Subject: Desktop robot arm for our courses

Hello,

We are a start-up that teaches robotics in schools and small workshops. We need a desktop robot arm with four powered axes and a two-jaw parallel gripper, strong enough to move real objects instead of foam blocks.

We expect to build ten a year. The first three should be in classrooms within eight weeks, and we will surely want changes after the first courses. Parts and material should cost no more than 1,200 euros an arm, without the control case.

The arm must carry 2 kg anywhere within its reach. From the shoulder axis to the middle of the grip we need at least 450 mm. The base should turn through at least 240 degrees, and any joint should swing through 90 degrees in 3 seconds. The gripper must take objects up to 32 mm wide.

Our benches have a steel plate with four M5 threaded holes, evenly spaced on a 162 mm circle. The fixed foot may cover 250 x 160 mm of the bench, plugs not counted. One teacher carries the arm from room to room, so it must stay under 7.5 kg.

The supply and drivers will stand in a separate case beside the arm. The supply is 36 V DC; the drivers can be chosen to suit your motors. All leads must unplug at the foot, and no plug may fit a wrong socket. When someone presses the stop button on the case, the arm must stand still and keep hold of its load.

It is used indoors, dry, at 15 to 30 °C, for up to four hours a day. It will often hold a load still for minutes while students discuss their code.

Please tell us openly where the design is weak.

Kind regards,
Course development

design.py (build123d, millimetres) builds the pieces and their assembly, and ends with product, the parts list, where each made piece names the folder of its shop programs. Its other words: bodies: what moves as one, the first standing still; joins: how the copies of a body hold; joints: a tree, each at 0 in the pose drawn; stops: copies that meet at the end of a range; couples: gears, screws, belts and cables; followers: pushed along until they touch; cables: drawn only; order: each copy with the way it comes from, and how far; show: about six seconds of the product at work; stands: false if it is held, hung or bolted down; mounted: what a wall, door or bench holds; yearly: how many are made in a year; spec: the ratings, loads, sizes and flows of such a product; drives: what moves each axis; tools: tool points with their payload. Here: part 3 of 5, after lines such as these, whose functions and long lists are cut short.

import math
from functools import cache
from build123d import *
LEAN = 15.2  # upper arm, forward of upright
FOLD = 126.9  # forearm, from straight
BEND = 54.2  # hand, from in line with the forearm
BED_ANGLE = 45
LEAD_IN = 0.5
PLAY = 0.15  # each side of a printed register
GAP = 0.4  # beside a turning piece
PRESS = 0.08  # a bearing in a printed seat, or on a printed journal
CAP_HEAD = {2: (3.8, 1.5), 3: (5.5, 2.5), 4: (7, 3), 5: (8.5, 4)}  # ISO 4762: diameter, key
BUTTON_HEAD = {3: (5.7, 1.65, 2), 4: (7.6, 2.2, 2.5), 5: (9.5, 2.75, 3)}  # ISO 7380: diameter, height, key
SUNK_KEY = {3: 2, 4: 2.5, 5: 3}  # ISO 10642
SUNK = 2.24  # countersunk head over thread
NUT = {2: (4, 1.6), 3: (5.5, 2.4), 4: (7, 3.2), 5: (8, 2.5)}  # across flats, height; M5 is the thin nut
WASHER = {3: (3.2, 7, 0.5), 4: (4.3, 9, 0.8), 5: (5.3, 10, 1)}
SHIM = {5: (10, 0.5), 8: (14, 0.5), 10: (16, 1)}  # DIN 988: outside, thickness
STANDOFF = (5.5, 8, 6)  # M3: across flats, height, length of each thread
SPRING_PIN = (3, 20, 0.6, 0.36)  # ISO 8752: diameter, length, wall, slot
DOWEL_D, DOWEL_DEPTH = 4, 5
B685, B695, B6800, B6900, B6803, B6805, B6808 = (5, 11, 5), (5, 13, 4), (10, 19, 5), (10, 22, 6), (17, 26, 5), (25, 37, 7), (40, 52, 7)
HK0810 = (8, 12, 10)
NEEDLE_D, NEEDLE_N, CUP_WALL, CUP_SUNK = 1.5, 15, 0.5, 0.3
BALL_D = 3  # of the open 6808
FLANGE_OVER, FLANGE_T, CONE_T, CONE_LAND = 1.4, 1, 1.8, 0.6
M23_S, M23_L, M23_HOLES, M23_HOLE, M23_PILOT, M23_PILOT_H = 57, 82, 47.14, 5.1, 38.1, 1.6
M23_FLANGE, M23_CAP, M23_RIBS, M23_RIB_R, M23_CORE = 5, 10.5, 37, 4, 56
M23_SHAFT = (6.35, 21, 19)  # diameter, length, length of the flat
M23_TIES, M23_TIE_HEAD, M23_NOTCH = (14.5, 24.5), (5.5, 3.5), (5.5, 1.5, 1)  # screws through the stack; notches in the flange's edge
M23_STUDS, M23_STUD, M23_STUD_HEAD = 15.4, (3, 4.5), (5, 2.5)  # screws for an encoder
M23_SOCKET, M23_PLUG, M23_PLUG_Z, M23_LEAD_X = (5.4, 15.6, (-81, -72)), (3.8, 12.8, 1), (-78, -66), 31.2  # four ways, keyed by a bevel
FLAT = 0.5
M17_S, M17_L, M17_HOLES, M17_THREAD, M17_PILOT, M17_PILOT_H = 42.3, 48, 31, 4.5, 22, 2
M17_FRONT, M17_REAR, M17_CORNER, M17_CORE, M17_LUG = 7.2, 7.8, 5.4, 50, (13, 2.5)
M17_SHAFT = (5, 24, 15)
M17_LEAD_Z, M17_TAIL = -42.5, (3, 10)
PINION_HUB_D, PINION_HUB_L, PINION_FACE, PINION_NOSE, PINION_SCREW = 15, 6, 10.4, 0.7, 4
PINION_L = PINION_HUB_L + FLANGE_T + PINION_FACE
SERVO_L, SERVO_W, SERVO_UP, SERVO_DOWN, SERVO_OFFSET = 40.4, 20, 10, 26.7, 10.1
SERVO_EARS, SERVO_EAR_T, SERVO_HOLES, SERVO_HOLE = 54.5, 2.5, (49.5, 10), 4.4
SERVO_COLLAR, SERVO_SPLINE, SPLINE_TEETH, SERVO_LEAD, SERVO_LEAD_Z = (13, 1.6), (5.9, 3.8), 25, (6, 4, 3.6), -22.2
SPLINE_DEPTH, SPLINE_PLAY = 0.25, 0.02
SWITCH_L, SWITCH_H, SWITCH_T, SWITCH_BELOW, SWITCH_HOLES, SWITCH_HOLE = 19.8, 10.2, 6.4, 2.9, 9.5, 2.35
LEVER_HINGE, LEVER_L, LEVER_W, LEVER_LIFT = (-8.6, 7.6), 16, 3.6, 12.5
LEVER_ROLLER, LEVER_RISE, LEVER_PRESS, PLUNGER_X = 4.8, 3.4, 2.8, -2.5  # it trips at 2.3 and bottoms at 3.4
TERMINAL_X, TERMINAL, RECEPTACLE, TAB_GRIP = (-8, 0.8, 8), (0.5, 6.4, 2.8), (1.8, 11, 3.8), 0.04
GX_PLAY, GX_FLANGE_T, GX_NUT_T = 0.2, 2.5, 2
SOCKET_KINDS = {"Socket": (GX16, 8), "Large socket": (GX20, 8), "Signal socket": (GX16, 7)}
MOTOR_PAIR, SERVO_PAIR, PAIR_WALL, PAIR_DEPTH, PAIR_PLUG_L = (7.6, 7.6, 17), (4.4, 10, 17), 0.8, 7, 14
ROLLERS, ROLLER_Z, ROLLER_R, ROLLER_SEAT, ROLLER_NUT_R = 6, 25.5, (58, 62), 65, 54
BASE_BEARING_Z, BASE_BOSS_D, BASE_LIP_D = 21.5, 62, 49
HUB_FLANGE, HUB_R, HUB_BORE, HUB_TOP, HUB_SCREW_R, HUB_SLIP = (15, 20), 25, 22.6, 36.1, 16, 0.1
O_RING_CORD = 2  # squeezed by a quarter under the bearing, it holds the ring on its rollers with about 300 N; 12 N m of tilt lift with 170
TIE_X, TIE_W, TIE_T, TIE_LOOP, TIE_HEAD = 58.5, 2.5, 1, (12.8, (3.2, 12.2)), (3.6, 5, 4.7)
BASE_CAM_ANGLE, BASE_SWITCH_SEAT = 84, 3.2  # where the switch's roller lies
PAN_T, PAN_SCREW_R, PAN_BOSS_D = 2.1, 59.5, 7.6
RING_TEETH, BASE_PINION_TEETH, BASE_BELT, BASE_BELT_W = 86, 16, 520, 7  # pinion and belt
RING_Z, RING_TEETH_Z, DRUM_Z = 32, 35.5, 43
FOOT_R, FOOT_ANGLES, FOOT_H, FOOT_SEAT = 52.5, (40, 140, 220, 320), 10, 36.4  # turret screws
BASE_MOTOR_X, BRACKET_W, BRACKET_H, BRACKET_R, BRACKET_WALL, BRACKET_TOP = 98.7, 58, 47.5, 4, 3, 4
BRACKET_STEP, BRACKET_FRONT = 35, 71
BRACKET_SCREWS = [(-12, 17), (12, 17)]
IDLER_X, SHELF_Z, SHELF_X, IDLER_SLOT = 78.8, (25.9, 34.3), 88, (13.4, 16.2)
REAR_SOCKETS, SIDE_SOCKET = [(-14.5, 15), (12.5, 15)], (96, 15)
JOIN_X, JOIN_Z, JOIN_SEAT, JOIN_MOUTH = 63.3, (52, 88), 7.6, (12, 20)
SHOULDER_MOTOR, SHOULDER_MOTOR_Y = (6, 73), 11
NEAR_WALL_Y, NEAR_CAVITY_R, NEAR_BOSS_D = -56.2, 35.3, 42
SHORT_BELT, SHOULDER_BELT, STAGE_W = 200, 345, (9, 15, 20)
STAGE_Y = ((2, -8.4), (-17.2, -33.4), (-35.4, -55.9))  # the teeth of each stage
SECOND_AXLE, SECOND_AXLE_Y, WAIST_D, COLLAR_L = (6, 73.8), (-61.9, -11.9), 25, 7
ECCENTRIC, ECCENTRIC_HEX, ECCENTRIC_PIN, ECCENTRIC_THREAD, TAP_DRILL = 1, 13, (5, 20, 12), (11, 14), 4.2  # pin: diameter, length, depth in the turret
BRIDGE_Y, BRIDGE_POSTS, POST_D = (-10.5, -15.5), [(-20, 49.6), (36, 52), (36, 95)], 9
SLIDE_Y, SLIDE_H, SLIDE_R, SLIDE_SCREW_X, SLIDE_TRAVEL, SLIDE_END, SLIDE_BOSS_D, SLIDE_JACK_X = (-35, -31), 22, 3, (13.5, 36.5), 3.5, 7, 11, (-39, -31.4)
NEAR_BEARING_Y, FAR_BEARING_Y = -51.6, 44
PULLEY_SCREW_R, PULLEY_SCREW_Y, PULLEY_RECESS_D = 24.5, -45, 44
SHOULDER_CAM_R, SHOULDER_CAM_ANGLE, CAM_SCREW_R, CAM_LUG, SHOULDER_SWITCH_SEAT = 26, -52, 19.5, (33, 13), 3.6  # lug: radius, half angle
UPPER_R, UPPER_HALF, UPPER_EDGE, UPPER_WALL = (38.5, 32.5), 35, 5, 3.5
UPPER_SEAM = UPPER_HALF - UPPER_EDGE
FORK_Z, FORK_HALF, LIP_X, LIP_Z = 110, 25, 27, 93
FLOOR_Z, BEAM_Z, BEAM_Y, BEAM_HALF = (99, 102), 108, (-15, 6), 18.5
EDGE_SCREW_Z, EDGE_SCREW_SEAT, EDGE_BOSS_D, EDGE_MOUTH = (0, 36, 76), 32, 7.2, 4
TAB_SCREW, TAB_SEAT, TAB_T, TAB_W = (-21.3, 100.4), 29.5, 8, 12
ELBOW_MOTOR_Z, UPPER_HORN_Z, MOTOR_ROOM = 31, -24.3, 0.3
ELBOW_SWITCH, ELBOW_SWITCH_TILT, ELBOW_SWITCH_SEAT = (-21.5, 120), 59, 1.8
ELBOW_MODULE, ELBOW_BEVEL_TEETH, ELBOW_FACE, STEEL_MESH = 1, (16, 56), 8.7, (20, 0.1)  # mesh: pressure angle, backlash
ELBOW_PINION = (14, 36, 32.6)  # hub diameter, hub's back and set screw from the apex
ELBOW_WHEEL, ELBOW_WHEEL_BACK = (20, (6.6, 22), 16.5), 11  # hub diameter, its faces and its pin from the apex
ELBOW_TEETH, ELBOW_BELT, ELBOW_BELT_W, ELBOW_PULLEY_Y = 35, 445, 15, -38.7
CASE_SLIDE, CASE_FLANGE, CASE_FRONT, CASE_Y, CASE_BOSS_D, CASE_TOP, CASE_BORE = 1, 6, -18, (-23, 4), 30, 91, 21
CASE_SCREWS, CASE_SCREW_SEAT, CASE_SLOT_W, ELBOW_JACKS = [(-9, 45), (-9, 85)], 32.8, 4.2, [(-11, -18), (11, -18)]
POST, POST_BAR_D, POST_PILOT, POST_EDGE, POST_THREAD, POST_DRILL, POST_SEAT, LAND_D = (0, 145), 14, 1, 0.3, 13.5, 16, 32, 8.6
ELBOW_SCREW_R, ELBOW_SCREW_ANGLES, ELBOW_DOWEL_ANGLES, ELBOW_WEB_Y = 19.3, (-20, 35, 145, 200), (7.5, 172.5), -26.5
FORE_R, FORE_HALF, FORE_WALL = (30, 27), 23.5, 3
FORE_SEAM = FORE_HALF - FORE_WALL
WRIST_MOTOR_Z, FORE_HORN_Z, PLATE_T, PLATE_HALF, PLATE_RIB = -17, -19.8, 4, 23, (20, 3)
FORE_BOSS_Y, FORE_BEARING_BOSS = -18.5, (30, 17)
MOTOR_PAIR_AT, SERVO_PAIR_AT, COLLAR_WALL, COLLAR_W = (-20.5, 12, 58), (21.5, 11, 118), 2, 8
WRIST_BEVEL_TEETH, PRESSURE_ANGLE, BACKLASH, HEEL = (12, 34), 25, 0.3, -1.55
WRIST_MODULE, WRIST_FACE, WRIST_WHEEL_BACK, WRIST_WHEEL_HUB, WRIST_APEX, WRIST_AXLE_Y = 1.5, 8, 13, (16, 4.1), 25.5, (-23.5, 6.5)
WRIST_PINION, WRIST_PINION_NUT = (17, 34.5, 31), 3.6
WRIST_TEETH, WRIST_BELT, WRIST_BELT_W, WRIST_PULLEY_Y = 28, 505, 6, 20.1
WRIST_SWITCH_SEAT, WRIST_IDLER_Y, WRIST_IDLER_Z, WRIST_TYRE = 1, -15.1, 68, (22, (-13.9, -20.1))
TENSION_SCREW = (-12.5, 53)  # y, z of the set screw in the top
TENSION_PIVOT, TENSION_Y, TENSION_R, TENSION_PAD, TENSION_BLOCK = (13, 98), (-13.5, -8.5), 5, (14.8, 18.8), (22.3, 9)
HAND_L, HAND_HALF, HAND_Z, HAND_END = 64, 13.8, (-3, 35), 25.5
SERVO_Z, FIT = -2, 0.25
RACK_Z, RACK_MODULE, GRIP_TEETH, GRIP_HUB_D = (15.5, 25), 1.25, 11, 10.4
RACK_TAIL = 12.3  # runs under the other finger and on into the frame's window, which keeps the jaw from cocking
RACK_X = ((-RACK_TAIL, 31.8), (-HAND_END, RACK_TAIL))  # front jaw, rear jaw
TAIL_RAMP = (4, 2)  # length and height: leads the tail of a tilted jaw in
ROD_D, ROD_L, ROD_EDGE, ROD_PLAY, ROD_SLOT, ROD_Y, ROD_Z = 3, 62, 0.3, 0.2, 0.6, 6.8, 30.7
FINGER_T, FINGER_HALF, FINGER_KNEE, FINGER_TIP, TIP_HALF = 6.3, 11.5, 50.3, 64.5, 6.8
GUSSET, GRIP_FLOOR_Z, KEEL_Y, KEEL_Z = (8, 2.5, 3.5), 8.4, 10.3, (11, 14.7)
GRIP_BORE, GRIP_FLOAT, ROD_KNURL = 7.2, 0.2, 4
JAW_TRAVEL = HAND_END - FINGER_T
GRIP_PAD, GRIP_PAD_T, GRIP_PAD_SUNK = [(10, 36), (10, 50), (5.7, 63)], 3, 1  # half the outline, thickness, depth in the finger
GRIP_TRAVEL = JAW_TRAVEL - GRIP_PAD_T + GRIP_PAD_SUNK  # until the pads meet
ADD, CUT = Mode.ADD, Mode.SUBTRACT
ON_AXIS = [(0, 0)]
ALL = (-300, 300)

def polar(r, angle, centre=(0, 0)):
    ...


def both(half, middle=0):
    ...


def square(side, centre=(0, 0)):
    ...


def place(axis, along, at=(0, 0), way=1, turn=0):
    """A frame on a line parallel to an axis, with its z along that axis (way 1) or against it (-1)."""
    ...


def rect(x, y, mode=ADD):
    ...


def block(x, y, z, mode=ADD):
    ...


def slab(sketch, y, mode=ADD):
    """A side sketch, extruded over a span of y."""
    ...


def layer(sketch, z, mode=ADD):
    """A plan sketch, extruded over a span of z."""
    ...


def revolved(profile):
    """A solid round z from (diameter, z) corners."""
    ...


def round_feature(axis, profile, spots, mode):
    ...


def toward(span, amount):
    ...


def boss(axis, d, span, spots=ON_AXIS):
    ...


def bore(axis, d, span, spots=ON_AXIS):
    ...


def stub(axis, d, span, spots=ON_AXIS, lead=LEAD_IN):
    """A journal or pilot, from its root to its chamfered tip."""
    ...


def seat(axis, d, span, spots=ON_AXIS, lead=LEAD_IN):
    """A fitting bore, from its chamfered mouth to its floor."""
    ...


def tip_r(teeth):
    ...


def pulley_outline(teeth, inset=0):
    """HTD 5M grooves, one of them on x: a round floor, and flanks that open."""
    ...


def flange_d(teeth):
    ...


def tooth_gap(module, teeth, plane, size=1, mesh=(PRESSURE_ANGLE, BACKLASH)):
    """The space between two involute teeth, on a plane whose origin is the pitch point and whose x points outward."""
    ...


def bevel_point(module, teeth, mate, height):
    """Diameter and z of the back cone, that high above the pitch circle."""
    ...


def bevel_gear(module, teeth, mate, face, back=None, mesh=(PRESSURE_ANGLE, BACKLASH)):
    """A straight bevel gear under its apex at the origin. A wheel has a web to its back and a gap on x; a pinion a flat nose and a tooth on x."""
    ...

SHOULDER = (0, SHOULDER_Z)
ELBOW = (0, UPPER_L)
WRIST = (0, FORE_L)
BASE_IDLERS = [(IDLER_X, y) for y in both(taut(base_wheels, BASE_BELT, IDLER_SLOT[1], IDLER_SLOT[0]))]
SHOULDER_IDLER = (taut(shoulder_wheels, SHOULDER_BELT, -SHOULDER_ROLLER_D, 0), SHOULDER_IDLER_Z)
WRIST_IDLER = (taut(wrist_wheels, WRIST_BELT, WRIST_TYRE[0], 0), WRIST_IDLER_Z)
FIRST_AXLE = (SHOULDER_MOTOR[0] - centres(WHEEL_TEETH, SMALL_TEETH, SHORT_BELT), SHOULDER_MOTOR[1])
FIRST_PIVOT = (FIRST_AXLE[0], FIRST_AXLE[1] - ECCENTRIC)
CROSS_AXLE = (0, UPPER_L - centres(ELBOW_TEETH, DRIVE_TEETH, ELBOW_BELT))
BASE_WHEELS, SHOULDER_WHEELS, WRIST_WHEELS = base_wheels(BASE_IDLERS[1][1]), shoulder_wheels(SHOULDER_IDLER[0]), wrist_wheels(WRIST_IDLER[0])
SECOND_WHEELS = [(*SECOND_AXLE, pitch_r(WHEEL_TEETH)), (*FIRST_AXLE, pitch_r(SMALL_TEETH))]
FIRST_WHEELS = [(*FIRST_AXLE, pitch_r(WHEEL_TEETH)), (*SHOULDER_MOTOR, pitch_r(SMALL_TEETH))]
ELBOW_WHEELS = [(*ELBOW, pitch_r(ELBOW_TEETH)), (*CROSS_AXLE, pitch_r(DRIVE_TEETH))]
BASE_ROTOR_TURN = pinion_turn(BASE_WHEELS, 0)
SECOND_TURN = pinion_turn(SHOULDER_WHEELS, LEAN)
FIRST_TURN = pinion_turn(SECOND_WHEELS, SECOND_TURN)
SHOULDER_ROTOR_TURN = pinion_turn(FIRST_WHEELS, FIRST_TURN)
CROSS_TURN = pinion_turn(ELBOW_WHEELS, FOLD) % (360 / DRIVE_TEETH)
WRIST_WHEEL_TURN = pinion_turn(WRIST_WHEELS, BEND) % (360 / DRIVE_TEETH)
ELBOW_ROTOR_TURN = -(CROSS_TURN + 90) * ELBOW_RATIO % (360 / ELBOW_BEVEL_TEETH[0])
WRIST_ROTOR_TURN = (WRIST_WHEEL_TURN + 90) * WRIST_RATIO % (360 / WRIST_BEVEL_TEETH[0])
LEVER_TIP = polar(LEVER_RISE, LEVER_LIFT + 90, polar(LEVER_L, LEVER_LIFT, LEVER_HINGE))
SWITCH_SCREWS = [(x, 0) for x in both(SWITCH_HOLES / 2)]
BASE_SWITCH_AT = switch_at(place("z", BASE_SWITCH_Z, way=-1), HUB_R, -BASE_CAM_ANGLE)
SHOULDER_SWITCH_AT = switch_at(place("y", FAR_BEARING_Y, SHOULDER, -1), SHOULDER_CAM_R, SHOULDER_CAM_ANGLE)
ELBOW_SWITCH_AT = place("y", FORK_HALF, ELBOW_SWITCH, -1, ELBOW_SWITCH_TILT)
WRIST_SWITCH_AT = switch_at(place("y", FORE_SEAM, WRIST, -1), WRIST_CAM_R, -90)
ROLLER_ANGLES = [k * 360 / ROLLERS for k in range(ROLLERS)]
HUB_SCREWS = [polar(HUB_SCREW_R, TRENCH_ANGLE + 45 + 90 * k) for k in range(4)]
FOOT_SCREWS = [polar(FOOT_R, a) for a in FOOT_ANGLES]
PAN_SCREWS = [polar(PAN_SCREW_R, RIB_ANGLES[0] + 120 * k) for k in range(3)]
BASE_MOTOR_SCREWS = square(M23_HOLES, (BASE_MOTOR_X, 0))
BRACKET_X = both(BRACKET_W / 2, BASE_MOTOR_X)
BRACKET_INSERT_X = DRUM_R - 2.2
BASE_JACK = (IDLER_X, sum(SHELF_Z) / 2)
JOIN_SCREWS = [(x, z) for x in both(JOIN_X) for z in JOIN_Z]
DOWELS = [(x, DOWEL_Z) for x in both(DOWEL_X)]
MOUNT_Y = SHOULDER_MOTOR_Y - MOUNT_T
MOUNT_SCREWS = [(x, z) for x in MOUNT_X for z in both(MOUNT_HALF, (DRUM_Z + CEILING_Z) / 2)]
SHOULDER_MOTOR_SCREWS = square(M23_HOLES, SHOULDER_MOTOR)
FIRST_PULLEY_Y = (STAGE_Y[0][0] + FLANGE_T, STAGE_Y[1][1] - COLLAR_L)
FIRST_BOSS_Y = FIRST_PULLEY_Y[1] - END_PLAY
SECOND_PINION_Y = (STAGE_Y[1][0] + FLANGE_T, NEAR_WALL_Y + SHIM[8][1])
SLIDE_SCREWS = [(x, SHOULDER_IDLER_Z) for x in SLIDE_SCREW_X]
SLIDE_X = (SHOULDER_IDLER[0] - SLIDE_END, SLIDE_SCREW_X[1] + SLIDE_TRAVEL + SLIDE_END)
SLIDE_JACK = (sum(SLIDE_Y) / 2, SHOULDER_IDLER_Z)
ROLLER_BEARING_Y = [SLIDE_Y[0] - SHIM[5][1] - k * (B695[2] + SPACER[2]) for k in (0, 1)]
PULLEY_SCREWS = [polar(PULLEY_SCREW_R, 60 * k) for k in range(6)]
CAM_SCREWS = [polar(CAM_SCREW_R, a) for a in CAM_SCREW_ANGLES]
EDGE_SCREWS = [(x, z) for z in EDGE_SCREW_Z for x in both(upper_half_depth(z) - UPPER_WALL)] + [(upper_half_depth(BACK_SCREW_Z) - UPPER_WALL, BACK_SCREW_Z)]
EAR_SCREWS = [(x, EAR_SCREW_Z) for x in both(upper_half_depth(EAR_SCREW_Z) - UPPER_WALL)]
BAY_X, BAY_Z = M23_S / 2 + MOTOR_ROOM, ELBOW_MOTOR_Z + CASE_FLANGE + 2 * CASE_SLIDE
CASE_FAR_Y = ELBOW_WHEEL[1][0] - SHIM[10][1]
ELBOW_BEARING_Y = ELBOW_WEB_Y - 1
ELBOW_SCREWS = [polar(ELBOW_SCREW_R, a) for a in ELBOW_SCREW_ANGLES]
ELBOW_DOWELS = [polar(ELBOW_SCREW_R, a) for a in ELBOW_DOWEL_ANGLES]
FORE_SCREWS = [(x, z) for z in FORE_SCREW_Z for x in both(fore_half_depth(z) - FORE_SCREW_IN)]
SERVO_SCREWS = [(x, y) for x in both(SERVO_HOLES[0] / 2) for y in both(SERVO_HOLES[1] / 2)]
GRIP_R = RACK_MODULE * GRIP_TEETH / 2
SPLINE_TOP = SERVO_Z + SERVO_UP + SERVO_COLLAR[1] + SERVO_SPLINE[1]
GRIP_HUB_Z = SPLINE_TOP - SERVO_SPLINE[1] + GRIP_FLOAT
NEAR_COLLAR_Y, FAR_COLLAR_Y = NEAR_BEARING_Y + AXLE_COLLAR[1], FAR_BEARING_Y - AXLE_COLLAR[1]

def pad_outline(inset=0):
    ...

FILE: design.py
def jaw(hand, rack_x, gap_x):
    """A finger on its rack, fully open. Hand 1 is the front one, whose rack lies on the far side."""
    pitch, slant = math.pi * RACK_MODULE, math.tan(math.radians(PRESSURE_ANGLE))
    tip, root, flank = GRIP_R - RACK_MODULE, GRIP_R + 1.25 * RACK_MODULE, pitch / 4 + BACKLASH / 4
    faces, under, (long, wide, high) = (hand * JAW_TRAVEL, hand * HAND_END), RACK_Z[1] + GAP, GUSSET
    tail, (ramp_l, ramp_h) = -hand * RACK_TAIL, TAIL_RAMP
    gap = [(-flank - RACK_MODULE * slant, tip), (flank + RACK_MODULE * slant, tip), (flank - 1.25 * RACK_MODULE * slant, root), (1.25 * RACK_MODULE * slant - flank, root)]
    reach = (SERVO_OFFSET - 1.5 * pitch * hand, SERVO_OFFSET + hand * (JAW_TRAVEL + 1.5 * pitch))
    with BuildSketch() as gaps:
        with Locations(*[(x, 0) for x in (gap_x + k * pitch for k in range(-9, 9)) if min(reach) < x < min(max(reach), rack_x[1])]):
            Polygon(*[(hand * x, hand * y) for x, y in gap], align=None)
        Polygon((tail, hand * tip), (tail + hand * LEAD_IN, hand * tip), (tail, hand * (tip + LEAD_IN)), align=None)  # leads the tail past the window's side
    with BuildSketch() as rack:
        rect(rack_x, RACK_Z)
        Polygon((tail, RACK_Z[1]), (tail, RACK_Z[1] - ramp_h), (tail + hand * ramp_l, RACK_Z[1]), align=None, mode=CUT)
        if rack_x[1] > HAND_END:  # the front rack's nose runs into a window too
            chamfer(rack.vertices().group_by(Axis.X)[-1], LEAD_IN)
    half = [(FINGER_HALF, under), (FINGER_HALF, FINGER_KNEE), (TIP_HALF, FINGER_TIP)]
    with BuildSketch() as web:
        Polygon((faces[0], RACK_Z[1]), (faces[0], RACK_Z[1] + high), (faces[0] - hand * long, RACK_Z[1]), align=None)
    with BuildPart() as finger:
        with BuildSketch(Plane.YZ.offset(min(faces))):
            Polygon(*half, *[(-y, z) for y, z in reversed(half)], align=None)
        extrude(amount=FINGER_T)
        slab(rack.sketch, (hand * tip, hand * FINGER_HALF))
        block((hand * (FIT - FINGER_T), faces[1]), (hand * tip, hand * KEEL_Y), (KEEL_Z[0], RACK_Z[0]))  # the keel carries the finger's bending
        layer(gaps.sketch, (KEEL_Z[1], RACK_Z[1]), CUT)
        block(faces, (hand * tip, hand * FINGER_HALF), (RACK_Z[1], under))
        slab(web.sketch, (hand * FINGER_HALF, hand * (FINGER_HALF - wide)))
        block(faces, (-hand * FINGER_HALF, hand * (wide + FIT - FINGER_HALF)), (under, RACK_Z[1] + high + FIT), CUT)  # for the other jaw's gusset
        seat("x", ROD_D + ROD_PLAY, faces[::-1], [(hand * ROD_Y, ROD_Z)], lead=0.3)
        with BuildSketch(Plane.YZ.offset(min(faces))):  # the second rod only keeps the jaw from turning
            with Locations((-hand * ROD_Y, ROD_Z)):
                SlotCenterToCenter(ROD_SLOT, ROD_D + ROD_PLAY)
        extrude(amount=FINGER_T, mode=CUT)
        extrude(Plane.YZ.offset(faces[0]) * pad_outline(PRESS / 2), amount=GRIP_PAD_SUNK, dir=(hand, 0, 0), mode=CUT)
    return finger.part


def make_front_jaw():
    return jaw(1, RACK_X[0], SERVO_OFFSET)


def make_rear_jaw():
    return jaw(-1, RACK_X[1], SERVO_OFFSET + math.pi * RACK_MODULE / 2)


def make_grip_pad():
    """Rubber, glued into the finger's recess: smooth objects would slip on bare plastic."""
    with BuildPart() as pad:
        extrude(Plane.YZ.offset(GRIP_TRAVEL) * pad_outline(), amount=GRIP_PAD_T, dir=(1, 0, 0))
    return pad.part


def spline_corners(grow=0):
    """The servo's 25-tooth spline."""
    return [polar(SERVO_SPLINE[0] / 2 + grow - SPLINE_DEPTH * (k % 2), k * 180 / SPLINE_TEETH) for k in range(2 * SPLINE_TEETH)]


def spline_outline(grow=0):
    with BuildSketch() as teeth:
        Polygon(*spline_corners(grow), align=None)
    return teeth.sketch


def make_grip_pinion():
    """Brass: printed teeth and a printed spline would not bear the servo's stall."""
    gap = Face(tooth_gap(RACK_MODULE, GRIP_TEETH, Plane((GRIP_R, 0, 0))))
    with BuildSketch() as teeth:
        Circle(GRIP_R + RACK_MODULE)
        with PolarLocations(0, GRIP_TEETH, start_angle=-90):
            add(gap, mode=CUT)
    with BuildPart() as pinion:
        layer(teeth.sketch, RACK_Z)
        boss("z", GRIP_HUB_D, (GRIP_HUB_Z, RACK_Z[0]))
        layer(spline_outline(SPLINE_PLAY), (GRIP_HUB_Z, SPLINE_TOP), CUT)
        bore("z", GRIP_BORE, (RACK_Z[1], SPLINE_TOP))
    return pinion.part


def make_guide_rod():
    """Its front end is knurled, and bites into the frame."""
    with BuildPart() as rod:
        boss("z", ROD_D, (0, ROD_L))
        chamfer(rod.edges().filter_by(GeomType.CIRCLE), ROD_EDGE)
    return rod.part


# ================================================================ bought parts
def key_socket(key, top, depth):
    with BuildSketch() as hexagon:
        RegularPolygon(key / 2, 6, major_radius=False)
    layer(hexagon.sketch, (top, top - depth), CUT)


def shank(d, length):
    return [(0, -length), (0.78 * d, -length), (d, 0.11 * d - length)]


def make_cap_screw(d, length):
    head, key = CAP_HEAD[d]
    with BuildPart() as screw:
        add(revolved([*shank(d, length), (d, 0), (head, 0), (head, 0.9 * d), (head - 0.2 * d, d), (0, d)]))
        key_socket(key, d, 0.55 * d)
    return screw.part


def make_button_screw(d, length):
    head, height, key = BUTTON_HEAD[d]
    with BuildPart() as screw:
        with BuildSketch(Plane.XZ):
            with BuildLine():
                Polyline((0.7 * key, height), (0, height), *[(x / 2, z) for x, z in shank(d, length)], (d / 2, 0), (head / 2, 0), (head / 2, 0.15 * height))
                RadiusArc((head / 2, 0.15 * height), (0.7 * key, height), -0.55 * head)
            make_face()
        revolve(axis=Axis.Z)
        key_socket(key, height, 0.6 * height)
    return screw.part


def make_sunk_screw(d, length):
    with BuildPart() as screw:
        add(revolved([*shank(d, length), (d, (1 - SUNK) * d / 2), (SUNK * d, 0), (0, 0)]))
        key_socket(SUNK_KEY[d], 0, 0.44 * d)
    return screw.part


def make_set_screw(d, length):
    with BuildPart() as screw:
        add(revolved([*shank(d, length), (d, 0), (0, 0)]))
        key_socket(d / 2, 0, 0.39 * length)
    return screw.part


def hexagon_nut(d, across, thick):
    with BuildPart() as nut:
        with BuildSketch():
            RegularPolygon(across / 2, 6, major_radius=False)
            Circle(d / 2, mode=CUT)
        extrude(amount=thick)
    return nut.part


def make_nut(d):
    return hexagon_nut(d, *NUT[d])


def tube(inside, outside, z):
    return revolved([(inside, z[0]), (outside, z[0]), (outside, z[1]), (inside, z[1])])


def make_shim(d):
    outside, thick = SHIM[d]
    return tube(d, outside, (0, thick))


def make_standoff(d, length):
    across, _, thread_l = STANDOFF
    with BuildPart() as standoff:
        boss("z", 1.18 * across, (0, length))
        chamfer(standoff.edges().filter_by(GeomType.CIRCLE), 0.08 * across)
        with BuildSketch():
            RegularPolygon(across / 2, 6, major_radius=False, rotation=30)
        extrude(amount=length, mode=Mode.INTERSECT)
        bore("z", d, (length, length - thread_l))
        boss("z", d - 0.65, (0, -0.75))  # undercut
        stub("z", d, (-0.75, -thread_l), lead=0.3)
    return standoff.part


def make_spring_pin(d, length):
    wall, gap = SPRING_PIN[2:]
    with BuildPart() as pin:
        add(revolved([(d - 2 * wall, 0), (d - wall, 0), (d, -wall), (d, wall - length), (d - wall, -length), (d - 2 * wall, -length)]))
        block(both(gap / 2), (-d, 0), (0, -length), CUT)
    return pin.part


def make_o_ring(d, cord):
    with BuildPart() as ring:
        Torus((d + cord) / 2, cord / 2)
    return ring.part


def make_washer(d):
    inside, outside, thick = WASHER[d]
    return tube(inside, outside, (0, thick))


def make_insert(d, length):
    return tube(d, d + 1, (-length, 0))


def make_pin(d, length):
    return revolved([(0, 0), (d - 0.8, 0), (d, 0.4), (d, length - 0.4), (d - 0.8, length), (0, length)])


FAMILIES = {"ISO4762": make_cap_screw, "ISO7380": make_button_screw, "ISO10642": make_sunk_screw, "ISO4026": make_set_screw, "ISO4032": make_nut,
            "ISO4035": make_nut, "ISO7089": make_washer, "DIN988": make_shim, "INSERT": make_insert, "ISO2338": make_pin, "ISO8734": make_pin,
            "ISO8752": make_spring_pin, "SPACER": make_standoff, "ORING": make_o_ring}


@cache
def standard_part(code):
    family, size = code.split()
    return FAMILIES[family](*map(int, size.lstrip("M").split("x")))


@cache
def make_inner_ring(bearing):
    d, outside, width = bearing
    if bearing == HK0810:  # the needles in their cage
        with BuildPart() as needles:
            add(tube(d + 0.6 * NEEDLE_D, d + 1.5 * NEEDLE_D, (CUP_WALL + 0.1, width - CUP_WALL - 0.1)))
            boss("z", NEEDLE_D - 0.02, (1.1, width - 1.1), [polar((d + NEEDLE_D) / 2, k * 360 / NEEDLE_N) for k in range(NEEDLE_N)])
        return needles.part
    if bearing == B6808:
        with BuildPart() as ring:
            add(tube(d, (d + outside) / 2 - 0.6 * BALL_D, (0, width)))
            with Locations((0, 0, width / 2)):
                Torus((d + outside) / 4, BALL_D / 2)
        return ring.part
    return tube(d, d + 0.32 * (outside - d), (0, width))


@cache
def make_outer_ring(bearing):
    d, outside, width = bearing
    if bearing == HK0810:  # the drawn cup
        lip, race = d + 0.4 * NEEDLE_D, outside - 2 * CUP_WALL
        return revolved([(lip, 0), (outside, 0), (outside, width), (lip, width), (lip, width - CUP_WALL), (race, width - CUP_WALL), (race, CUP_WALL), (lip, CUP_WALL)])
    if bearing == B6808:
        with BuildPart() as ring:
            add(tube((d + outside) / 2 + 0.6 * BALL_D, outside, (0, width)))
            with Locations((0, 0, width / 2)):
                Torus((d + outside) / 4, 0.52 * BALL_D, mode=CUT)
        return ring.part
    shield, rim = d + 0.32 * (outside - d) + 0.1, outside - 0.32 * (outside - d)
    return revolved([(shield, 0.3), (rim, 0.3), (rim, 0), (outside, 0), (outside, width), (rim, width), (rim, width - 0.3), (shield, width - 0.3)])


def nema23_section():
    with BuildSketch() as section:
        RectangleRounded(M23_S, M23_RIBS, M23_RIB_R)
        RectangleRounded(M23_RIBS, M23_S, M23_RIB_R)
        Circle(M23_CORE / 2)
    return section.sketch


def plug_section():
    high, wide, bevel = M23_PLUG
    with BuildSketch() as section:
        with Locations((M23_LEAD_X, 0)):
            Rectangle(high, wide)
        chamfer(section.vertices().group_by(Axis.Y)[-1], bevel)
    return section.sketch


def make_nema23_caps():
    (high, wide, socket_z), (notch_w, notch_h, notch_deep) = M23_SOCKET, M23_NOTCH
    with BuildPart() as caps:
        with BuildSketch():
            RectangleRounded(M23_S, M23_S, (M23_S - M23_HOLES) / 2)
        extrude(amount=-M23_FLANGE)
        layer(nema23_section(), (-M23_FLANGE, -M23_CAP))
        layer(nema23_section(), (-M23_L, M23_CAP - M23_L))
        boss("z", M23_PILOT, (0, M23_PILOT_H))
        bore("z", M23_HOLE, (0, -M23_FLANGE), square(M23_HOLES))
        bore("z", M23_SHAFT[0] + 0.06, (M23_PILOT_H, -M23_CAP))
        with GridLocations(2 * M23_TIES[0], M23_S, 2, 2):
            block(both(notch_w / 2), both(notch_deep), (0, -notch_h), CUT)
        block((M23_S / 2, M23_S / 2 + high), both(wide / 2), socket_z)
        layer(plug_section(), (M23_PLUG_Z[0], socket_z[1]), CUT)
    return caps.part


def make_nema23_plug():
    with BuildPart() as plug:
        layer(plug_section(), M23_PLUG_Z)
    return plug.part


def make_nema23_stator():
    with BuildPart() as stator:
        layer(nema23_section(), (-M23_CAP, M23_CAP - M23_L))
    return stator.part


def make_nema23_screws():
    (x, y), (stud_d, stud_h) = M23_TIES, M23_STUD
    with BuildPart() as heads:
        stub("z", M23_TIE_HEAD[0], (-M23_L, -M23_L - M23_TIE_HEAD[1]), [(a, b) for a in both(x) for b in both(y)], lead=1)
        boss("z", stud_d, (-M23_L, -M23_L - stud_h), square(M23_STUDS))
        stub("z", M23_STUD_HEAD[0], (-M23_L - stud_h, -M23_L - stud_h - M23_STUD_HEAD[1]), square(M23_STUDS), lead=0.8)
    return heads.part


def d_shaft(sizes, inside):
    d, length, flat = sizes
    with BuildPart() as shaft:
        stub("z", d, (-inside, length), lead=0.4)
        block((d / 2 - FLAT, d), both(d), (length - flat, length), CUT)
    return shaft.part


def make_nema23_shaft():
    return d_shaft(M23_SHAFT, M23_CAP - 0.1)


def nema17_section():
    with BuildSketch() as section:
        Rectangle(M17_S, M17_S)
        chamfer(section.vertices(), M17_CORNER)
    return section.sketch


def nema17_lugs():
    """The caps' corners reach over the ends of the stack."""
    half, long = M17_LUG
    with BuildSketch() as corners:
        add(nema17_section())
        rect(both(half), ALL, CUT)
        rect(ALL, both(half), CUT)
    with BuildPart() as lugs:
        layer(corners.sketch, (-M17_FRONT, -M17_FRONT - long))
        layer(corners.sketch, (M17_REAR - M17_L, M17_REAR - M17_L + long))
    return lugs.part


def make_nema17_caps():
    with BuildPart() as caps:
        layer(nema17_section(), (0, -M17_FRONT))
        layer(nema17_section(), (-M17_L, M17_REAR - M17_L))
        add(nema17_lugs())
        boss("z", M17_PILOT, (0, M17_PILOT_H))
        bore("z", 3, (0, -M17_THREAD), square(M17_HOLES))
        bore("z", M17_SHAFT[0] + 0.06, (M17_PILOT_H, -M17_FRONT))
        boss("x", M17_TAIL[0], (-M17_S / 2, -M17_S / 2 - M17_TAIL[1]), [(0, M17_LEAD_Z)])  # the sleeve of its flying lead
    return caps.part

def make_nema17_stator():
    with BuildPart() as stator:
        with BuildSketch(Plane.XY.offset(-M17_FRONT)):
            Rectangle(M17_S, M17_S)
            Circle(M17_CORE / 2, mode=Mode.INTERSECT)
        extrude(amount=M17_FRONT + M17_REAR - M17_L)
        add(nema17_lugs(), mode=CUT)
    return stator.part


def make_nema17_shaft():
    return d_shaft(M17_SHAFT, M17_FRONT - 0.1)


def motor_pinion(teeth, flange=True):
    """Bought. It has no flange at the end that enters the belt, and is chamfered there."""
    face, tips = PINION_HUB_L + FLANGE_T, 2 * tip_r(teeth)
    start, end = (face, PINION_L) if flange else (PINION_L, face)
    nose = end - toward((start, end), PINION_NOSE)
    with BuildPart() as pinion:
        layer(pulley_outline(teeth), (start, end))
        round_feature("z", [(2 * tips, start), (2 * tips, nose), (tips, nose), (tips - 2 * PINION_NOSE, end)], ON_AXIS, Mode.INTERSECT)
        boss("z", PINION_HUB_D, (0, face))
        if flange:
            boss("z", flange_d(teeth), (PINION_HUB_L, face))
        bore("z", M23_SHAFT[0], (0, PINION_L))
        bore("x", PINION_SCREW, (0, PINION_HUB_D), [(0, PINION_HUB_L / 2)])
    return pinion.part


def make_elbow_pinion():
    hub_d, back, screw = ELBOW_PINION
    with BuildPart() as pinion:
        add(bevel_gear(ELBOW_MODULE, *ELBOW_BEVEL_TEETH, ELBOW_FACE, mesh=STEEL_MESH))
        boss("z", hub_d, (-back, bevel_point(ELBOW_MODULE, *ELBOW_BEVEL_TEETH, HEEL * ELBOW_MODULE)[1]))
        bore("z", M23_SHAFT[0], (-back, 0))
        bore("x", PINION_SCREW, (0, hub_d), [(0, -screw)])
    return pinion.part


def make_elbow_wheel():
    hub_d, (front, back), pin = ELBOW_WHEEL
    with BuildPart() as wheel:
        add(bevel_gear(ELBOW_MODULE, *ELBOW_BEVEL_TEETH[::-1], ELBOW_FACE, ELBOW_WHEEL_BACK, STEEL_MESH))
        boss("z", hub_d, (-front, -back))
        seat("z", B6900[0], (-front, -back))
        bore("x", SPRING_PIN[0], both(hub_d), [(0, -pin)])
    return wheel.part


def make_servo_case():
    (collar_d, collar_h), (long, wide, high) = SERVO_COLLAR, SERVO_LEAD
    with BuildPart() as case:
        block(both(SERVO_L / 2), both(SERVO_W / 2), (-SERVO_DOWN, SERVO_UP))
        block(both(SERVO_EARS / 2), both(SERVO_W / 2 - 0.8), (0, SERVO_EAR_T))
        bore("z", SERVO_HOLE, (0, SERVO_EAR_T), SERVO_SCREWS)
        boss("z", collar_d, (SERVO_UP, SERVO_UP + collar_h), [(SERVO_OFFSET, 0)])
        bore("z", SERVO_SPLINE[0] + 0.06, (SERVO_UP + collar_h, SERVO_UP - 3), [(SERVO_OFFSET, 0)])
        block((SERVO_L / 2, SERVO_L / 2 + long), both(wide / 2), both(high / 2, SERVO_LEAD_Z))  # the lead's grommet
    return case.part


def make_servo_output():
    root = SERVO_UP + SERVO_COLLAR[1]
    with BuildPart() as output:
        boss("z", SERVO_SPLINE[0], (SERVO_UP - 2.9, root))
        layer(spline_outline(), (root, root + SERVO_SPLINE[1]))
        bore("z", 3, (root + SERVO_SPLINE[1], SERVO_UP))
    return output.part


def make_switch_case():
    top = SWITCH_H - SWITCH_BELOW
    with BuildPart() as case:
        block(both(SWITCH_L / 2), (-SWITCH_BELOW, top), (0, SWITCH_T))
        chamfer(case.edges().filter_by(Axis.Z), 0.4)
        bore("z", SWITCH_HOLE, (0, SWITCH_T), SWITCH_SCREWS)
        block(both(1.45, PLUNGER_X), (top - 2.8, top), both(1.05, SWITCH_T / 2), CUT)
        bore("z", 1.3, both(LEVER_W / 2 + 0.1, SWITCH_T / 2), [LEVER_HINGE])
    return case.part


def make_switch_lever():
    with BuildPart() as lever:
        boss("z", 1.2, both(LEVER_W / 2, SWITCH_T / 2), [LEVER_HINGE])
        with Locations(Pos(*LEVER_HINGE, SWITCH_T / 2) * Rot(0, 0, LEVER_LIFT)):
            block((0, LEVER_L), both(0.15), both(LEVER_W / 2))
            for z in both(LEVER_W / 2 - 0.15):
                block(both(1, LEVER_L), (0, LEVER_RISE + 0.7), both(0.15, z))
        boss("z", LEVER_ROLLER, both(LEVER_W / 2 - 0.3, SWITCH_T / 2), [LEVER_TIP])
        under = LEVER_HINGE[1] + (PLUNGER_X - LEVER_HINGE[0]) * math.tan(math.radians(LEVER_LIFT)) - 0.1
        boss("y", 2, (SWITCH_H - SWITCH_BELOW - 1, under), [(PLUNGER_X, SWITCH_T / 2)])
    return lever.part


def make_switch_terminals():
    thick, long, wide = TERMINAL
    with BuildPart() as tabs:
        for x in TERMINAL_X:
            block(both(thick / 2, x), (-SWITCH_BELOW, -SWITCH_BELOW - long), both(wide / 2, SWITCH_T / 2))
    return tabs.part


def make_receptacle():
    """Pushed onto a switch's tab."""
    (thick, long, wide), (tab_t, tab_l, tab_w) = RECEPTACLE, TERMINAL
    with BuildPart() as receptacle:
        block(both(thick / 2), (0, -long), both(wide / 2))
        block(both((tab_t - TAB_GRIP) / 2), (0, -tab_l), both(tab_w / 2), CUT)
    return receptacle.part


def pair_section(size):
    """The plug's section, keyed by a bevel."""
    with BuildSketch() as section:
        Rectangle(size[0] - 2 * PAIR_WALL, size[1] - 2 * PAIR_WALL)
        chamfer(section.vertices().group_by(Axis.Y)[-1], PAIR_WALL)
    return section.sketch


def pair_socket(size):
    wide, high, long = size
    with BuildPart() as housing:
        block(both(wide / 2), both(high / 2), (0, long))
        layer(pair_section(size), (long - PAIR_DEPTH, long), CUT)
    return housing.part


def pair_plug(size):
    with BuildPart() as plug:
        layer(pair_section(size), (size[2] - PAIR_DEPTH, size[2] - PAIR_DEPTH + PAIR_PLUG_L))
    return plug.part


def make_socket_shell(kind):
    d, front, back, flange, inside, *_ = SOCKET_KINDS[kind][0]
    with BuildPart() as shell:
        add(revolved([(inside, -back), (d, -back), (d, -GX_FLANGE_T), (flange, -GX_FLANGE_T), (flange, 0), (d, 0), (d, front), (inside, front),
                      (inside, -1), (inside + 1, -1), (inside + 1, -3), (inside, -3)]))
        block(both(0.9), (inside / 2 - 1, inside / 2 + 0.2), (0, front - 1))  # key
    return shell.part


def socket_pins(kind):
    (*_, circle, _, _, _), count = SOCKET_KINDS[kind]
    return ON_AXIS + [polar(circle / 2, 270 + k * 360 / (count - 1)) for k in range(count - 1)]


def make_socket_insert(kind):
    _, _, back, _, inside, _, pin, *_ = SOCKET_KINDS[kind][0]
    with BuildPart() as insert:
        boss("z", inside, (-back, 0))
        boss("z", inside + 1, (-3, -1))
        bore("z", pin, (-back, 0), socket_pins(kind))
    return insert.part


def make_socket_pins(kind):
    _, front, back, *_, pin, cup, _ = SOCKET_KINDS[kind][0]
    profile = [(pin + 0.8, -back - cup), (pin + 0.8, -back), (pin, -back), (pin, 0), (pin + 0.6, 0), (pin + 0.6, 0.8), (pin, 0.8), (pin, front - 3)]
    with BuildPart() as pins:
        round_feature("z", profile, socket_pins(kind), ADD)
    return pins.part


def make_socket_nut(kind):
    d, *_, across = SOCKET_KINDS[kind][0]
    with BuildPart() as nut:
        with Locations((0, 0, BRACKET_WALL)):
            add(hexagon_nut(d, across, GX_NUT_T))
    return nut.part


def make_cable_tie():
    (wide, (low, high)), (out, long, across) = TIE_LOOP, TIE_HEAD
    with BuildPart() as tie:
        with BuildSketch(Plane.YZ):
            with Locations((0, (low + high) / 2)):
                RectangleRounded(wide + 2 * TIE_T, high - low + 2 * TIE_T, 2 + TIE_T)
                RectangleRounded(wide, high - low, 2, mode=CUT)
        extrude(amount=TIE_W / 2, both=True)
        block(both(across / 2), (-wide / 2, -wide / 2 - out), both(long / 2, (low + high) / 2))
    return tie.part


# ================================================================ where everything sits
def turned(at, angle):
    """On a link's side, turned anticlockwise as seen from the near side."""
    return Pos(at[0], 0, at[1]) * Rot(0, -angle, 0)


def each(axis, along, way, spots, frame=Location()):
    return [frame * place(axis, along, spot, way) for spot in spots]


def on_switch(at, z, way=1):
    """In line with a switch's holes; a nut's flats lie along its slot."""
    return [at * place("z", z, spot, way, 90) for spot in SWITCH_SCREWS]


UPRIGHT = Rot(0, -BED_ANGLE, 0)
UPPER = turned(SHOULDER, LEAN)
FORE = UPPER * turned(ELBOW, FOLD)
HAND = FORE * turned(WRIST, BEND)
FIRST, SECOND = turned(FIRST_AXLE, FIRST_TURN), turned(SECOND_AXLE, SECOND_TURN)
CROSS = UPPER * turned(CROSS_AXLE, CROSS_TURN)
WRIST_WHEEL = FORE * turned((0, WRIST_APEX), WRIST_WHEEL_TURN)
ELBOW_BEVEL = UPPER * place("z", CROSS_AXLE[1], turn=ELBOW_ROTOR_TURN)
WRIST_BEVEL = FORE * place("z", WRIST_APEX, turn=WRIST_ROTOR_TURN)
BASE_PINION = place("z", BRACKET_H - 3 - PINION_L, (BASE_MOTOR_X, 0), 1, BASE_ROTOR_TURN)
SHOULDER_PINION = place("y", STAGE_Y[0][1] + PINION_L, SHOULDER_MOTOR, -1, SHOULDER_ROTOR_TURN)
BIG_MOTORS = [place("z", BRACKET_H, (BASE_MOTOR_X, 0), -1), place("y", SHOULDER_MOTOR_Y, SHOULDER_MOTOR, -1), UPPER * place("z", ELBOW_MOTOR_Z, turn=90)]
BIG_SHAFTS = [at * Rot(0, 0, turn) for at, turn in zip(BIG_MOTORS, (-BASE_ROTOR_TURN, SHOULDER_ROTOR_TURN, ELBOW_ROTOR_TURN - 90))]
SMALL_MOTOR = FORE * Pos(0, 0, WRIST_MOTOR_Z)
SERVO = HAND * Pos(0, 0, SERVO_Z)
GRIP = HAND * Pos(SERVO_OFFSET, 0, 0)
SWITCHES = [BASE_SWITCH_AT, SHOULDER_SWITCH_AT, UPPER * ELBOW_SWITCH_AT, FORE * WRIST_SWITCH_AT]
RECEPTACLES = [at * Pos(x, -SWITCH_BELOW, SWITCH_T / 2) for at in SWITCHES for x in TERMINAL_X[::2]]  # common and normally closed
SOCKETS = dict(zip(SOCKET_KINDS, each("x", BRACKET_X[1] - BRACKET_WALL, 1, REAR_SOCKETS) + each("y", BRACKET_W / 2 - BRACKET_WALL, 1, [SIDE_SOCKET])))
MOTOR_PAIR_PLACE = FORE * place("z", MOTOR_PAIR_AT[2] + COLLAR_W, MOTOR_PAIR_AT[:2], -1)
SERVO_PAIR_PLACE = FORE * Pos(*SERVO_PAIR_AT)
ROLLER_FRAMES = [Rot(0, 0, a) for a in ROLLER_ANGLES]
TYRE_Z = SHELF_Z[1] + WASHER[5][2] + B695[2]
BASE_TYRES = each("z", TYRE_Z, 1, BASE_IDLERS)
SHOULDER_ROLLER, WRIST_ROLLER = turned(SHOULDER_IDLER, 0), FORE * turned(WRIST_IDLER, 0)
PINION_SCREW_X = M23_SHAFT[0] / 2 - FLAT + 4


def stage_plane(k):
    return place("y", (sum(STAGE_Y[k]) + STAGE_W[k]) / 2, way=-1)


# name: wheels, the first one's turn, width, length, plane of the belt's edge, link
BELTS = {
    "Base belt": (BASE_WHEELS, 0, BASE_BELT_W, BASE_BELT, place("z", (RING_TEETH_Z + DRUM_Z - BASE_BELT_W) / 2), "base"),
    "First shoulder belt": (FIRST_WHEELS, FIRST_TURN, STAGE_W[0], SHORT_BELT, stage_plane(0), "turret"),
    "Second shoulder belt": (SECOND_WHEELS, SECOND_TURN, STAGE_W[1], SHORT_BELT, stage_plane(1), "turret"),
    "Third shoulder belt": (SHOULDER_WHEELS, LEAN, STAGE_W[2], SHOULDER_BELT, stage_plane(2), "turret"),
    "Elbow belt": (ELBOW_WHEELS, FOLD, ELBOW_BELT_W, ELBOW_BELT, UPPER * place("y", ELBOW_PULLEY_Y + ELBOW_BELT_W, way=-1), "upper arm"),
    "Wrist belt": (WRIST_WHEELS, BEND, WRIST_BELT_W, WRIST_BELT, FORE * place("y", WRIST_BELT_W - WRIST_PULLEY_Y, way=-1), "forearm"),
}
STRONG_BELTS = ("Third shoulder belt", "Elbow belt")  # at the rated torques they pull 22 and 18 N a mm of width, at the peaks 30 and 26; the others 14 or less when rated

# name: bearing, the body of its inner ring, that of its outer ring (or one for each copy), places
BEARINGS = {
    "Roller": (B695, "base", [f"roller {k + 1}" for k in range(ROLLERS)], [frame * place("x", ROLLER_R[0], (0, ROLLER_Z)) for frame in ROLLER_FRAMES]),
    "Base bearing": (B6808, "turret", "base", [place("z", BASE_BEARING_Z + B6808[2], way=-1)]),
    "Base idler": (B695, "base", [f"base tyre {k}" for k in (1, 1, 2, 2)], [place("z", TYRE_Z, spot, way) for spot in BASE_IDLERS for way in (-1, 1)]),
    "Shoulder bearing": (B6805, "upper arm", "turret", [place("y", NEAR_BEARING_Y - B6805[2], SHOULDER), place("y", FAR_BEARING_Y + B6805[2], SHOULDER, -1)]),
    "Shoulder idler": (B695, "turret", "shoulder roller", [place("y", ROLLER_BEARING_Y[0] - B695[2], SHOULDER_IDLER), place("y", ROLLER_BEARING_Y[1], SHOULDER_IDLER, -1)]),
    "First pulley bearing": (B6800, "turret", "first pulley", [FIRST * place("y", y - way * B6800[2], way=way) for y, way in zip(FIRST_PULLEY_Y, (1, -1))]),
    "Second pulley bearing": (HK0810, "turret", "second pulley", [SECOND * place("y", y - way * (HK0810[2] + CUP_SUNK), way=way) for y, way in zip(SECOND_PINION_Y, (1, -1))]),
    "Elbow wheel bearing": (B6900, "elbow wheel", "upper arm", [CROSS * place("y", y - way * B6900[2], way=way) for y, way in ((CASE_Y[0], -1), (CASE_FAR_Y, 1))]),
    "Near elbow bearing": (B6803, "forearm", "upper arm", [FORE * place("y", ELBOW_BEARING_Y - B6803[2])]),
    "Far elbow bearing": (B6803, "upper arm", "forearm", [FORE * place("y", FORE_HALF - B6803[2])]),
    "Wrist wheel bearing": (B685, "forearm", "wrist wheel", [WRIST_WHEEL * place("y", B685[2] - WRIST_PULLEY_Y, way=-1), WRIST_WHEEL * place("y", WRIST_WHEEL_HUB[1] - B685[2])]),
    "Wrist idler": (B695, "forearm", "wrist tyre", [WRIST_ROLLER * place("y", WRIST_IDLER_Y - B695[2])]),
    "Wrist bearing": (B6800, "forearm", "hand", [HAND * place("y", way * (WRIST_PULLEY_Y - B6800[2]), way=way) for way in (-1, 1)]),
}

# name: standard, body, places; each goes in against the z of its place
# Set screws, jack screws, and the screws of rollers, idlers, hub, tension pivot and grip pinion go in with a thread lock that suits plastics.
HARDWARE = {
    "Roller nut": ("ISO4035 M5", "base", [frame * place("x", ROLLER_NUT_R, (0, ROLLER_Z), -1, 30) for frame in ROLLER_FRAMES]),
    "Roller screw": ("ISO7380 M5x16", "base", [frame * place("x", ROLLER_SEAT, (0, ROLLER_Z)) for frame in ROLLER_FRAMES]),
    "Bracket insert": ("INSERT M5x7", "base", each("x", BRACKET_INSERT_X, 1, BRACKET_SCREWS)),
    "Bracket screw": ("ISO4762 M5x12", "base", each("x", BRACKET_FRONT, 1, BRACKET_SCREWS)),
    "Pan insert": ("INSERT M3x4", "base", each("z", PAN_T, -1, PAN_SCREWS)),
    "Pan screw": ("ISO10642 M3x6", "base", each("z", 0, -1, PAN_SCREWS)),
    "Base switch nut": ("ISO4032 M2", "base", on_switch(SWITCHES[0], -BASE_SWITCH_SEAT, -1)),
    "Base switch screw": ("ISO4762 M2x12", "base", on_switch(SWITCHES[0], SWITCH_T)),
    "Base motor insert": ("INSERT M4x4", "base", each("z", BRACKET_H, 1, BASE_MOTOR_SCREWS)),
    "Base motor washer": ("ISO7089 M4", "base", each("z", BRACKET_H + M23_FLANGE, 1, BASE_MOTOR_SCREWS)),
    "Base motor screw": ("ISO4762 M4x10", "base", each("z", BRACKET_H + M23_FLANGE + WASHER[4][2], 1, BASE_MOTOR_SCREWS)),
    "Base pinion screw": ("ISO4026 M4x4", "base rotor", each("x", PINION_SCREW_X, 1, [(0, PINION_HUB_L / 2)], BASE_PINION)),
    "Base idler screw": ("ISO7380 M5x20", "base", each("z", SHELF_Z[0], -1, BASE_IDLERS)),
    "Base idler washer": ("ISO7089 M5", "base", each("z", SHELF_Z[1], 1, BASE_IDLERS)),
    "Base idler nut": ("ISO4035 M5", "base", [at * place("z", B695[2], turn=30) for at in BASE_TYRES]),
    "Base jack insert": ("INSERT M4x6", "base", each("y", BRACKET_W / 2, 1, [BASE_JACK])),
    "Base jack screw": ("ISO4026 M4x12", "base", each("y", BASE_IDLERS[1][1] + B695[0] / 2 + 12, 1, [BASE_JACK])),
    "Hub O-ring": (f"ORING {B6808[0]}x{O_RING_CORD}", "turret", [Pos(0, 0, (HUB_FLANGE[1] + BASE_BEARING_Z) / 2)]),
    "Hub insert": ("INSERT M3x4", "turret", each("z", HUB_TOP, -1, HUB_SCREWS)),
    "Hub screw": ("ISO4762 M3x25", "turret", each("z", HUB_FLANGE[0], -1, HUB_SCREWS)),
    "Turret insert": ("INSERT M4x6", "turret", each("z", DRUM_Z, -1, FOOT_SCREWS)),
    "Turret screw": ("ISO4762 M4x12", "turret", each("z", FOOT_SEAT, -1, FOOT_SCREWS)),
    "Seam insert": ("INSERT M3x4", "turret", each("y", 0, 1, JOIN_SCREWS)),
    "Seam screw": ("ISO4762 M3x12", "turret", each("y", JOIN_SEAT, 1, JOIN_SCREWS)),
    "Seam dowel": ("ISO2338 4x10", "turret", each("y", -DOWEL_DEPTH, 1, DOWELS)),
    "Eccentric dowel": ("ISO8734 5x20", "turret", each("y", FIRST_BOSS_Y - ECCENTRIC_PIN[2], 1, [FIRST_PIVOT])),
    "Eccentric screw": ("ISO4762 M5x12", "turret", each("y", SHOULDER_MOTOR_Y, 1, [FIRST_PIVOT])),
    "Second pulley axle": ("ISO8734 8x50", "turret", each("y", SECOND_AXLE_Y[0], 1, [SECOND_AXLE])),
    "Second pulley shim": ("DIN988 8", "turret", [place("y", y, SECOND_AXLE) for y in (NEAR_WALL_Y, BRIDGE_Y[1] - SHIM[8][1])]),
    "Bridge insert": ("INSERT M4x6", "turret", each("y", BRIDGE_Y[1], 1, BRIDGE_POSTS)),
    "Bridge screw": ("ISO10642 M4x12", "turret", each("y", BRIDGE_Y[0], 1, BRIDGE_POSTS)),
    "Shoulder idler shim": ("DIN988 5", "turret", each("y", SLIDE_Y[0], -1, [SHOULDER_IDLER])),
    "Shoulder idler screw": ("ISO7380 M5x20", "turret", each("y", ROLLER_BEARING_Y[1] - B695[2], -1, [SHOULDER_IDLER])),
    "Slide insert": ("INSERT M4x6", "turret", each("y", SLIDE_Y[0], 1, SLIDE_SCREWS)),
    "Slide screw": ("ISO7380 M4x10", "turret", each("y", SLIDE_Y[1], 1, SLIDE_SCREWS)),
    "Shoulder jack insert": ("INSERT M4x6", "turret", each("x", SLIDE_JACK_X[1], 1, [SLIDE_JACK])),
    "Shoulder jack screw": ("ISO4026 M4x20", "turret", each("x", SLIDE_X[0] - 20, -1, [SLIDE_JACK])),
    "Shoulder switch screw": ("ISO4762 M2x12", "turret", on_switch(SWITCHES[1], -SHOULDER_SWITCH_SEAT, -1)),
    "Shoulder switch nut": ("ISO4032 M2", "turret", on_switch(SWITCHES[1], SWITCH_T)),
    "Standoff insert": ("INSERT M3x4", "turret", each("y", 0, 1, MOUNT_SCREWS)),
    "Standoff": ("SPACER M3x8", "turret", each("y", 0, 1, MOUNT_SCREWS)),
    "Standoff screw": ("ISO4762 M3x8", "turret", each("y", SHOULDER_MOTOR_Y, 1, MOUNT_SCREWS)),
    "Shoulder motor screw": ("ISO4762 M4x12", "turret", each("y", SHOULDER_MOTOR_Y + M23_FLANGE, 1, SHOULDER_MOTOR_SCREWS)),
    "Shoulder motor nut": ("ISO4032 M4", "turret", each("y", MOUNT_Y, -1, SHOULDER_MOTOR_SCREWS)),
    "Shoulder pinion screw": ("ISO4026 M4x4", "shoulder rotor", each("x", PINION_SCREW_X, 1, [(0, PINION_HUB_L / 2)], SHOULDER_PINION)),
    "Shoulder pulley insert": ("INSERT M4x6", "upper arm", each("y", -UPPER_HALF, -1, PULLEY_SCREWS, UPPER)),
    "Shoulder pulley screw": ("ISO4762 M4x16", "upper arm", each("y", PULLEY_SCREW_Y, -1, PULLEY_SCREWS, UPPER)),
    "Shoulder cam insert": ("INSERT M4x6", "upper arm", each("y", UPPER_HALF, 1, CAM_SCREWS, UPPER)),
    "Shoulder cam screw": ("ISO10642 M4x12", "upper arm", each("y", FAR_COLLAR_Y, 1, CAM_SCREWS, UPPER)),
    "Near edge insert": ("INSERT M3x4", "upper arm", each("y", -UPPER_SEAM, -1, EDGE_SCREWS, UPPER)),
    "Near edge screw": ("ISO4762 M3x6", "upper arm", each("y", -EDGE_SCREW_SEAT, -1, EDGE_SCREWS, UPPER)),
    "Far edge insert": ("INSERT M3x4", "upper arm", each("y", UPPER_SEAM, 1, EDGE_SCREWS + EAR_SCREWS, UPPER)),
    "Far edge screw": ("ISO4762 M3x6", "upper arm", each("y", EDGE_SCREW_SEAT, 1, EDGE_SCREWS + EAR_SCREWS, UPPER)),
    "Tab insert": ("INSERT M5x7", "upper arm", [UPPER * place("x", way * (LIP_X - PLAY), TAB_SCREW, way) for way in (-1, 1)]),
    "Tab screw": ("ISO4762 M5x10", "upper arm", [UPPER * place("x", way * TAB_SEAT, TAB_SCREW, way) for way in (-1, 1)]),
    "Gear case insert": ("INSERT M4x6", "upper arm", each("x", BAY_X, 1, CASE_SCREWS, UPPER)),
    "Gear case screw": ("ISO7380 M4x10", "upper arm", each("x", CASE_SCREW_SEAT, 1, CASE_SCREWS, UPPER)),
    "Elbow jack insert": ("INSERT M5x7", "upper arm", each("z", CASE_TOP, 1, ELBOW_JACKS, UPPER)),
    "Elbow jack screw": ("ISO4762 M5x10", "upper arm", each("z", FLOOR_Z[0] - 5, 1, ELBOW_JACKS, UPPER)),  # backed out, its head pushes on the beam
    "Elbow motor insert": ("INSERT M4x6", "upper arm", each("z", ELBOW_MOTOR_Z, -1, square(M23_HOLES), UPPER)),
    "Elbow motor screw": ("ISO4762 M4x10", "upper arm", each("z", ELBOW_MOTOR_Z - M23_FLANGE, -1, square(M23_HOLES), UPPER)),
    "Elbow pinion screw": ("ISO4026 M4x4", "elbow rotor", each("x", PINION_SCREW_X, 1, [(0, -ELBOW_PINION[2])], ELBOW_BEVEL)),
    "Elbow wheel shim": ("DIN988 10", "elbow wheel", each("y", CASE_FAR_Y, 1, ON_AXIS, CROSS)),
    "Elbow wheel pin": ("ISO8752 3x20", "elbow wheel", each("x", SPRING_PIN[1] / 2, 1, [(ELBOW_WHEEL[2], 0)], CROSS)),
    "Post screw": ("ISO7380 M5x16", "upper arm", [UPPER * place("y", way * POST_SEAT, POST, way) for way in (1, -1)]),
    "Elbow switch nut": ("ISO4032 M2", "upper arm", on_switch(SWITCHES[2], -ELBOW_SWITCH_SEAT, -1)),
    "Elbow switch screw": ("ISO4762 M2x10", "upper arm", on_switch(SWITCHES[2], SWITCH_T)),
    "Elbow pulley dowel": ("ISO2338 4x8", "forearm", each("y", FORE_BOSS_Y, -1, ELBOW_DOWELS, FORE)),
    "Elbow pulley insert": ("INSERT M3x4", "forearm", each("y", -FORE_HALF, -1, ELBOW_SCREWS, FORE)),
    "Elbow pulley screw": ("ISO10642 M3x8", "forearm", each("y", ELBOW_WEB_Y, -1, ELBOW_SCREWS, FORE)),
    "Forearm cover insert": ("INSERT M3x4", "forearm", each("y", FORE_SEAM, 1, FORE_SCREWS, FORE)),
    "Forearm cover screw": ("ISO10642 M3x8", "forearm", each("y", FORE_HALF, 1, FORE_SCREWS, FORE)),
    "Wrist motor screw": ("ISO4762 M3x8", "forearm", each("z", PLATE_T, 1, square(M17_HOLES), SMALL_MOTOR)),
    "Wrist pinion nut": ("ISO4032 M3", "wrist rotor", each("x", WRIST_PINION_NUT, 1, [(0, -WRIST_PINION[2])], WRIST_BEVEL)),
    "Wrist pinion screw": ("ISO4026 M3x6", "wrist rotor", each("x", M17_SHAFT[0] / 2 - FLAT + 6, 1, [(0, -WRIST_PINION[2])], WRIST_BEVEL)),
    "Wrist wheel axle": ("ISO8734 5x30", "forearm", each("y", WRIST_AXLE_Y[0], 1, [(0, WRIST_APEX)], FORE)),
    "Tension pivot insert": ("INSERT M3x4", "forearm", each("y", TENSION_Y[0], 1, [TENSION_PIVOT], FORE)),
    "Tension pivot screw": ("ISO4762 M3x10", "forearm", each("y", TENSION_Y[1], 1, [TENSION_PIVOT], FORE)),
    "Tension insert": ("INSERT M4x6", "forearm", each("x", TENSION_BLOCK[0], -1, [TENSION_SCREW], FORE)),
    "Tension screw": ("ISO4026 M4x10", "forearm", each("x", TENSION_PAD[1] + 10, 1, [TENSION_SCREW], FORE)),
    "Wrist switch screw": ("ISO4762 M2x10", "forearm", on_switch(SWITCHES[3], -WRIST_SWITCH_SEAT, -1)),
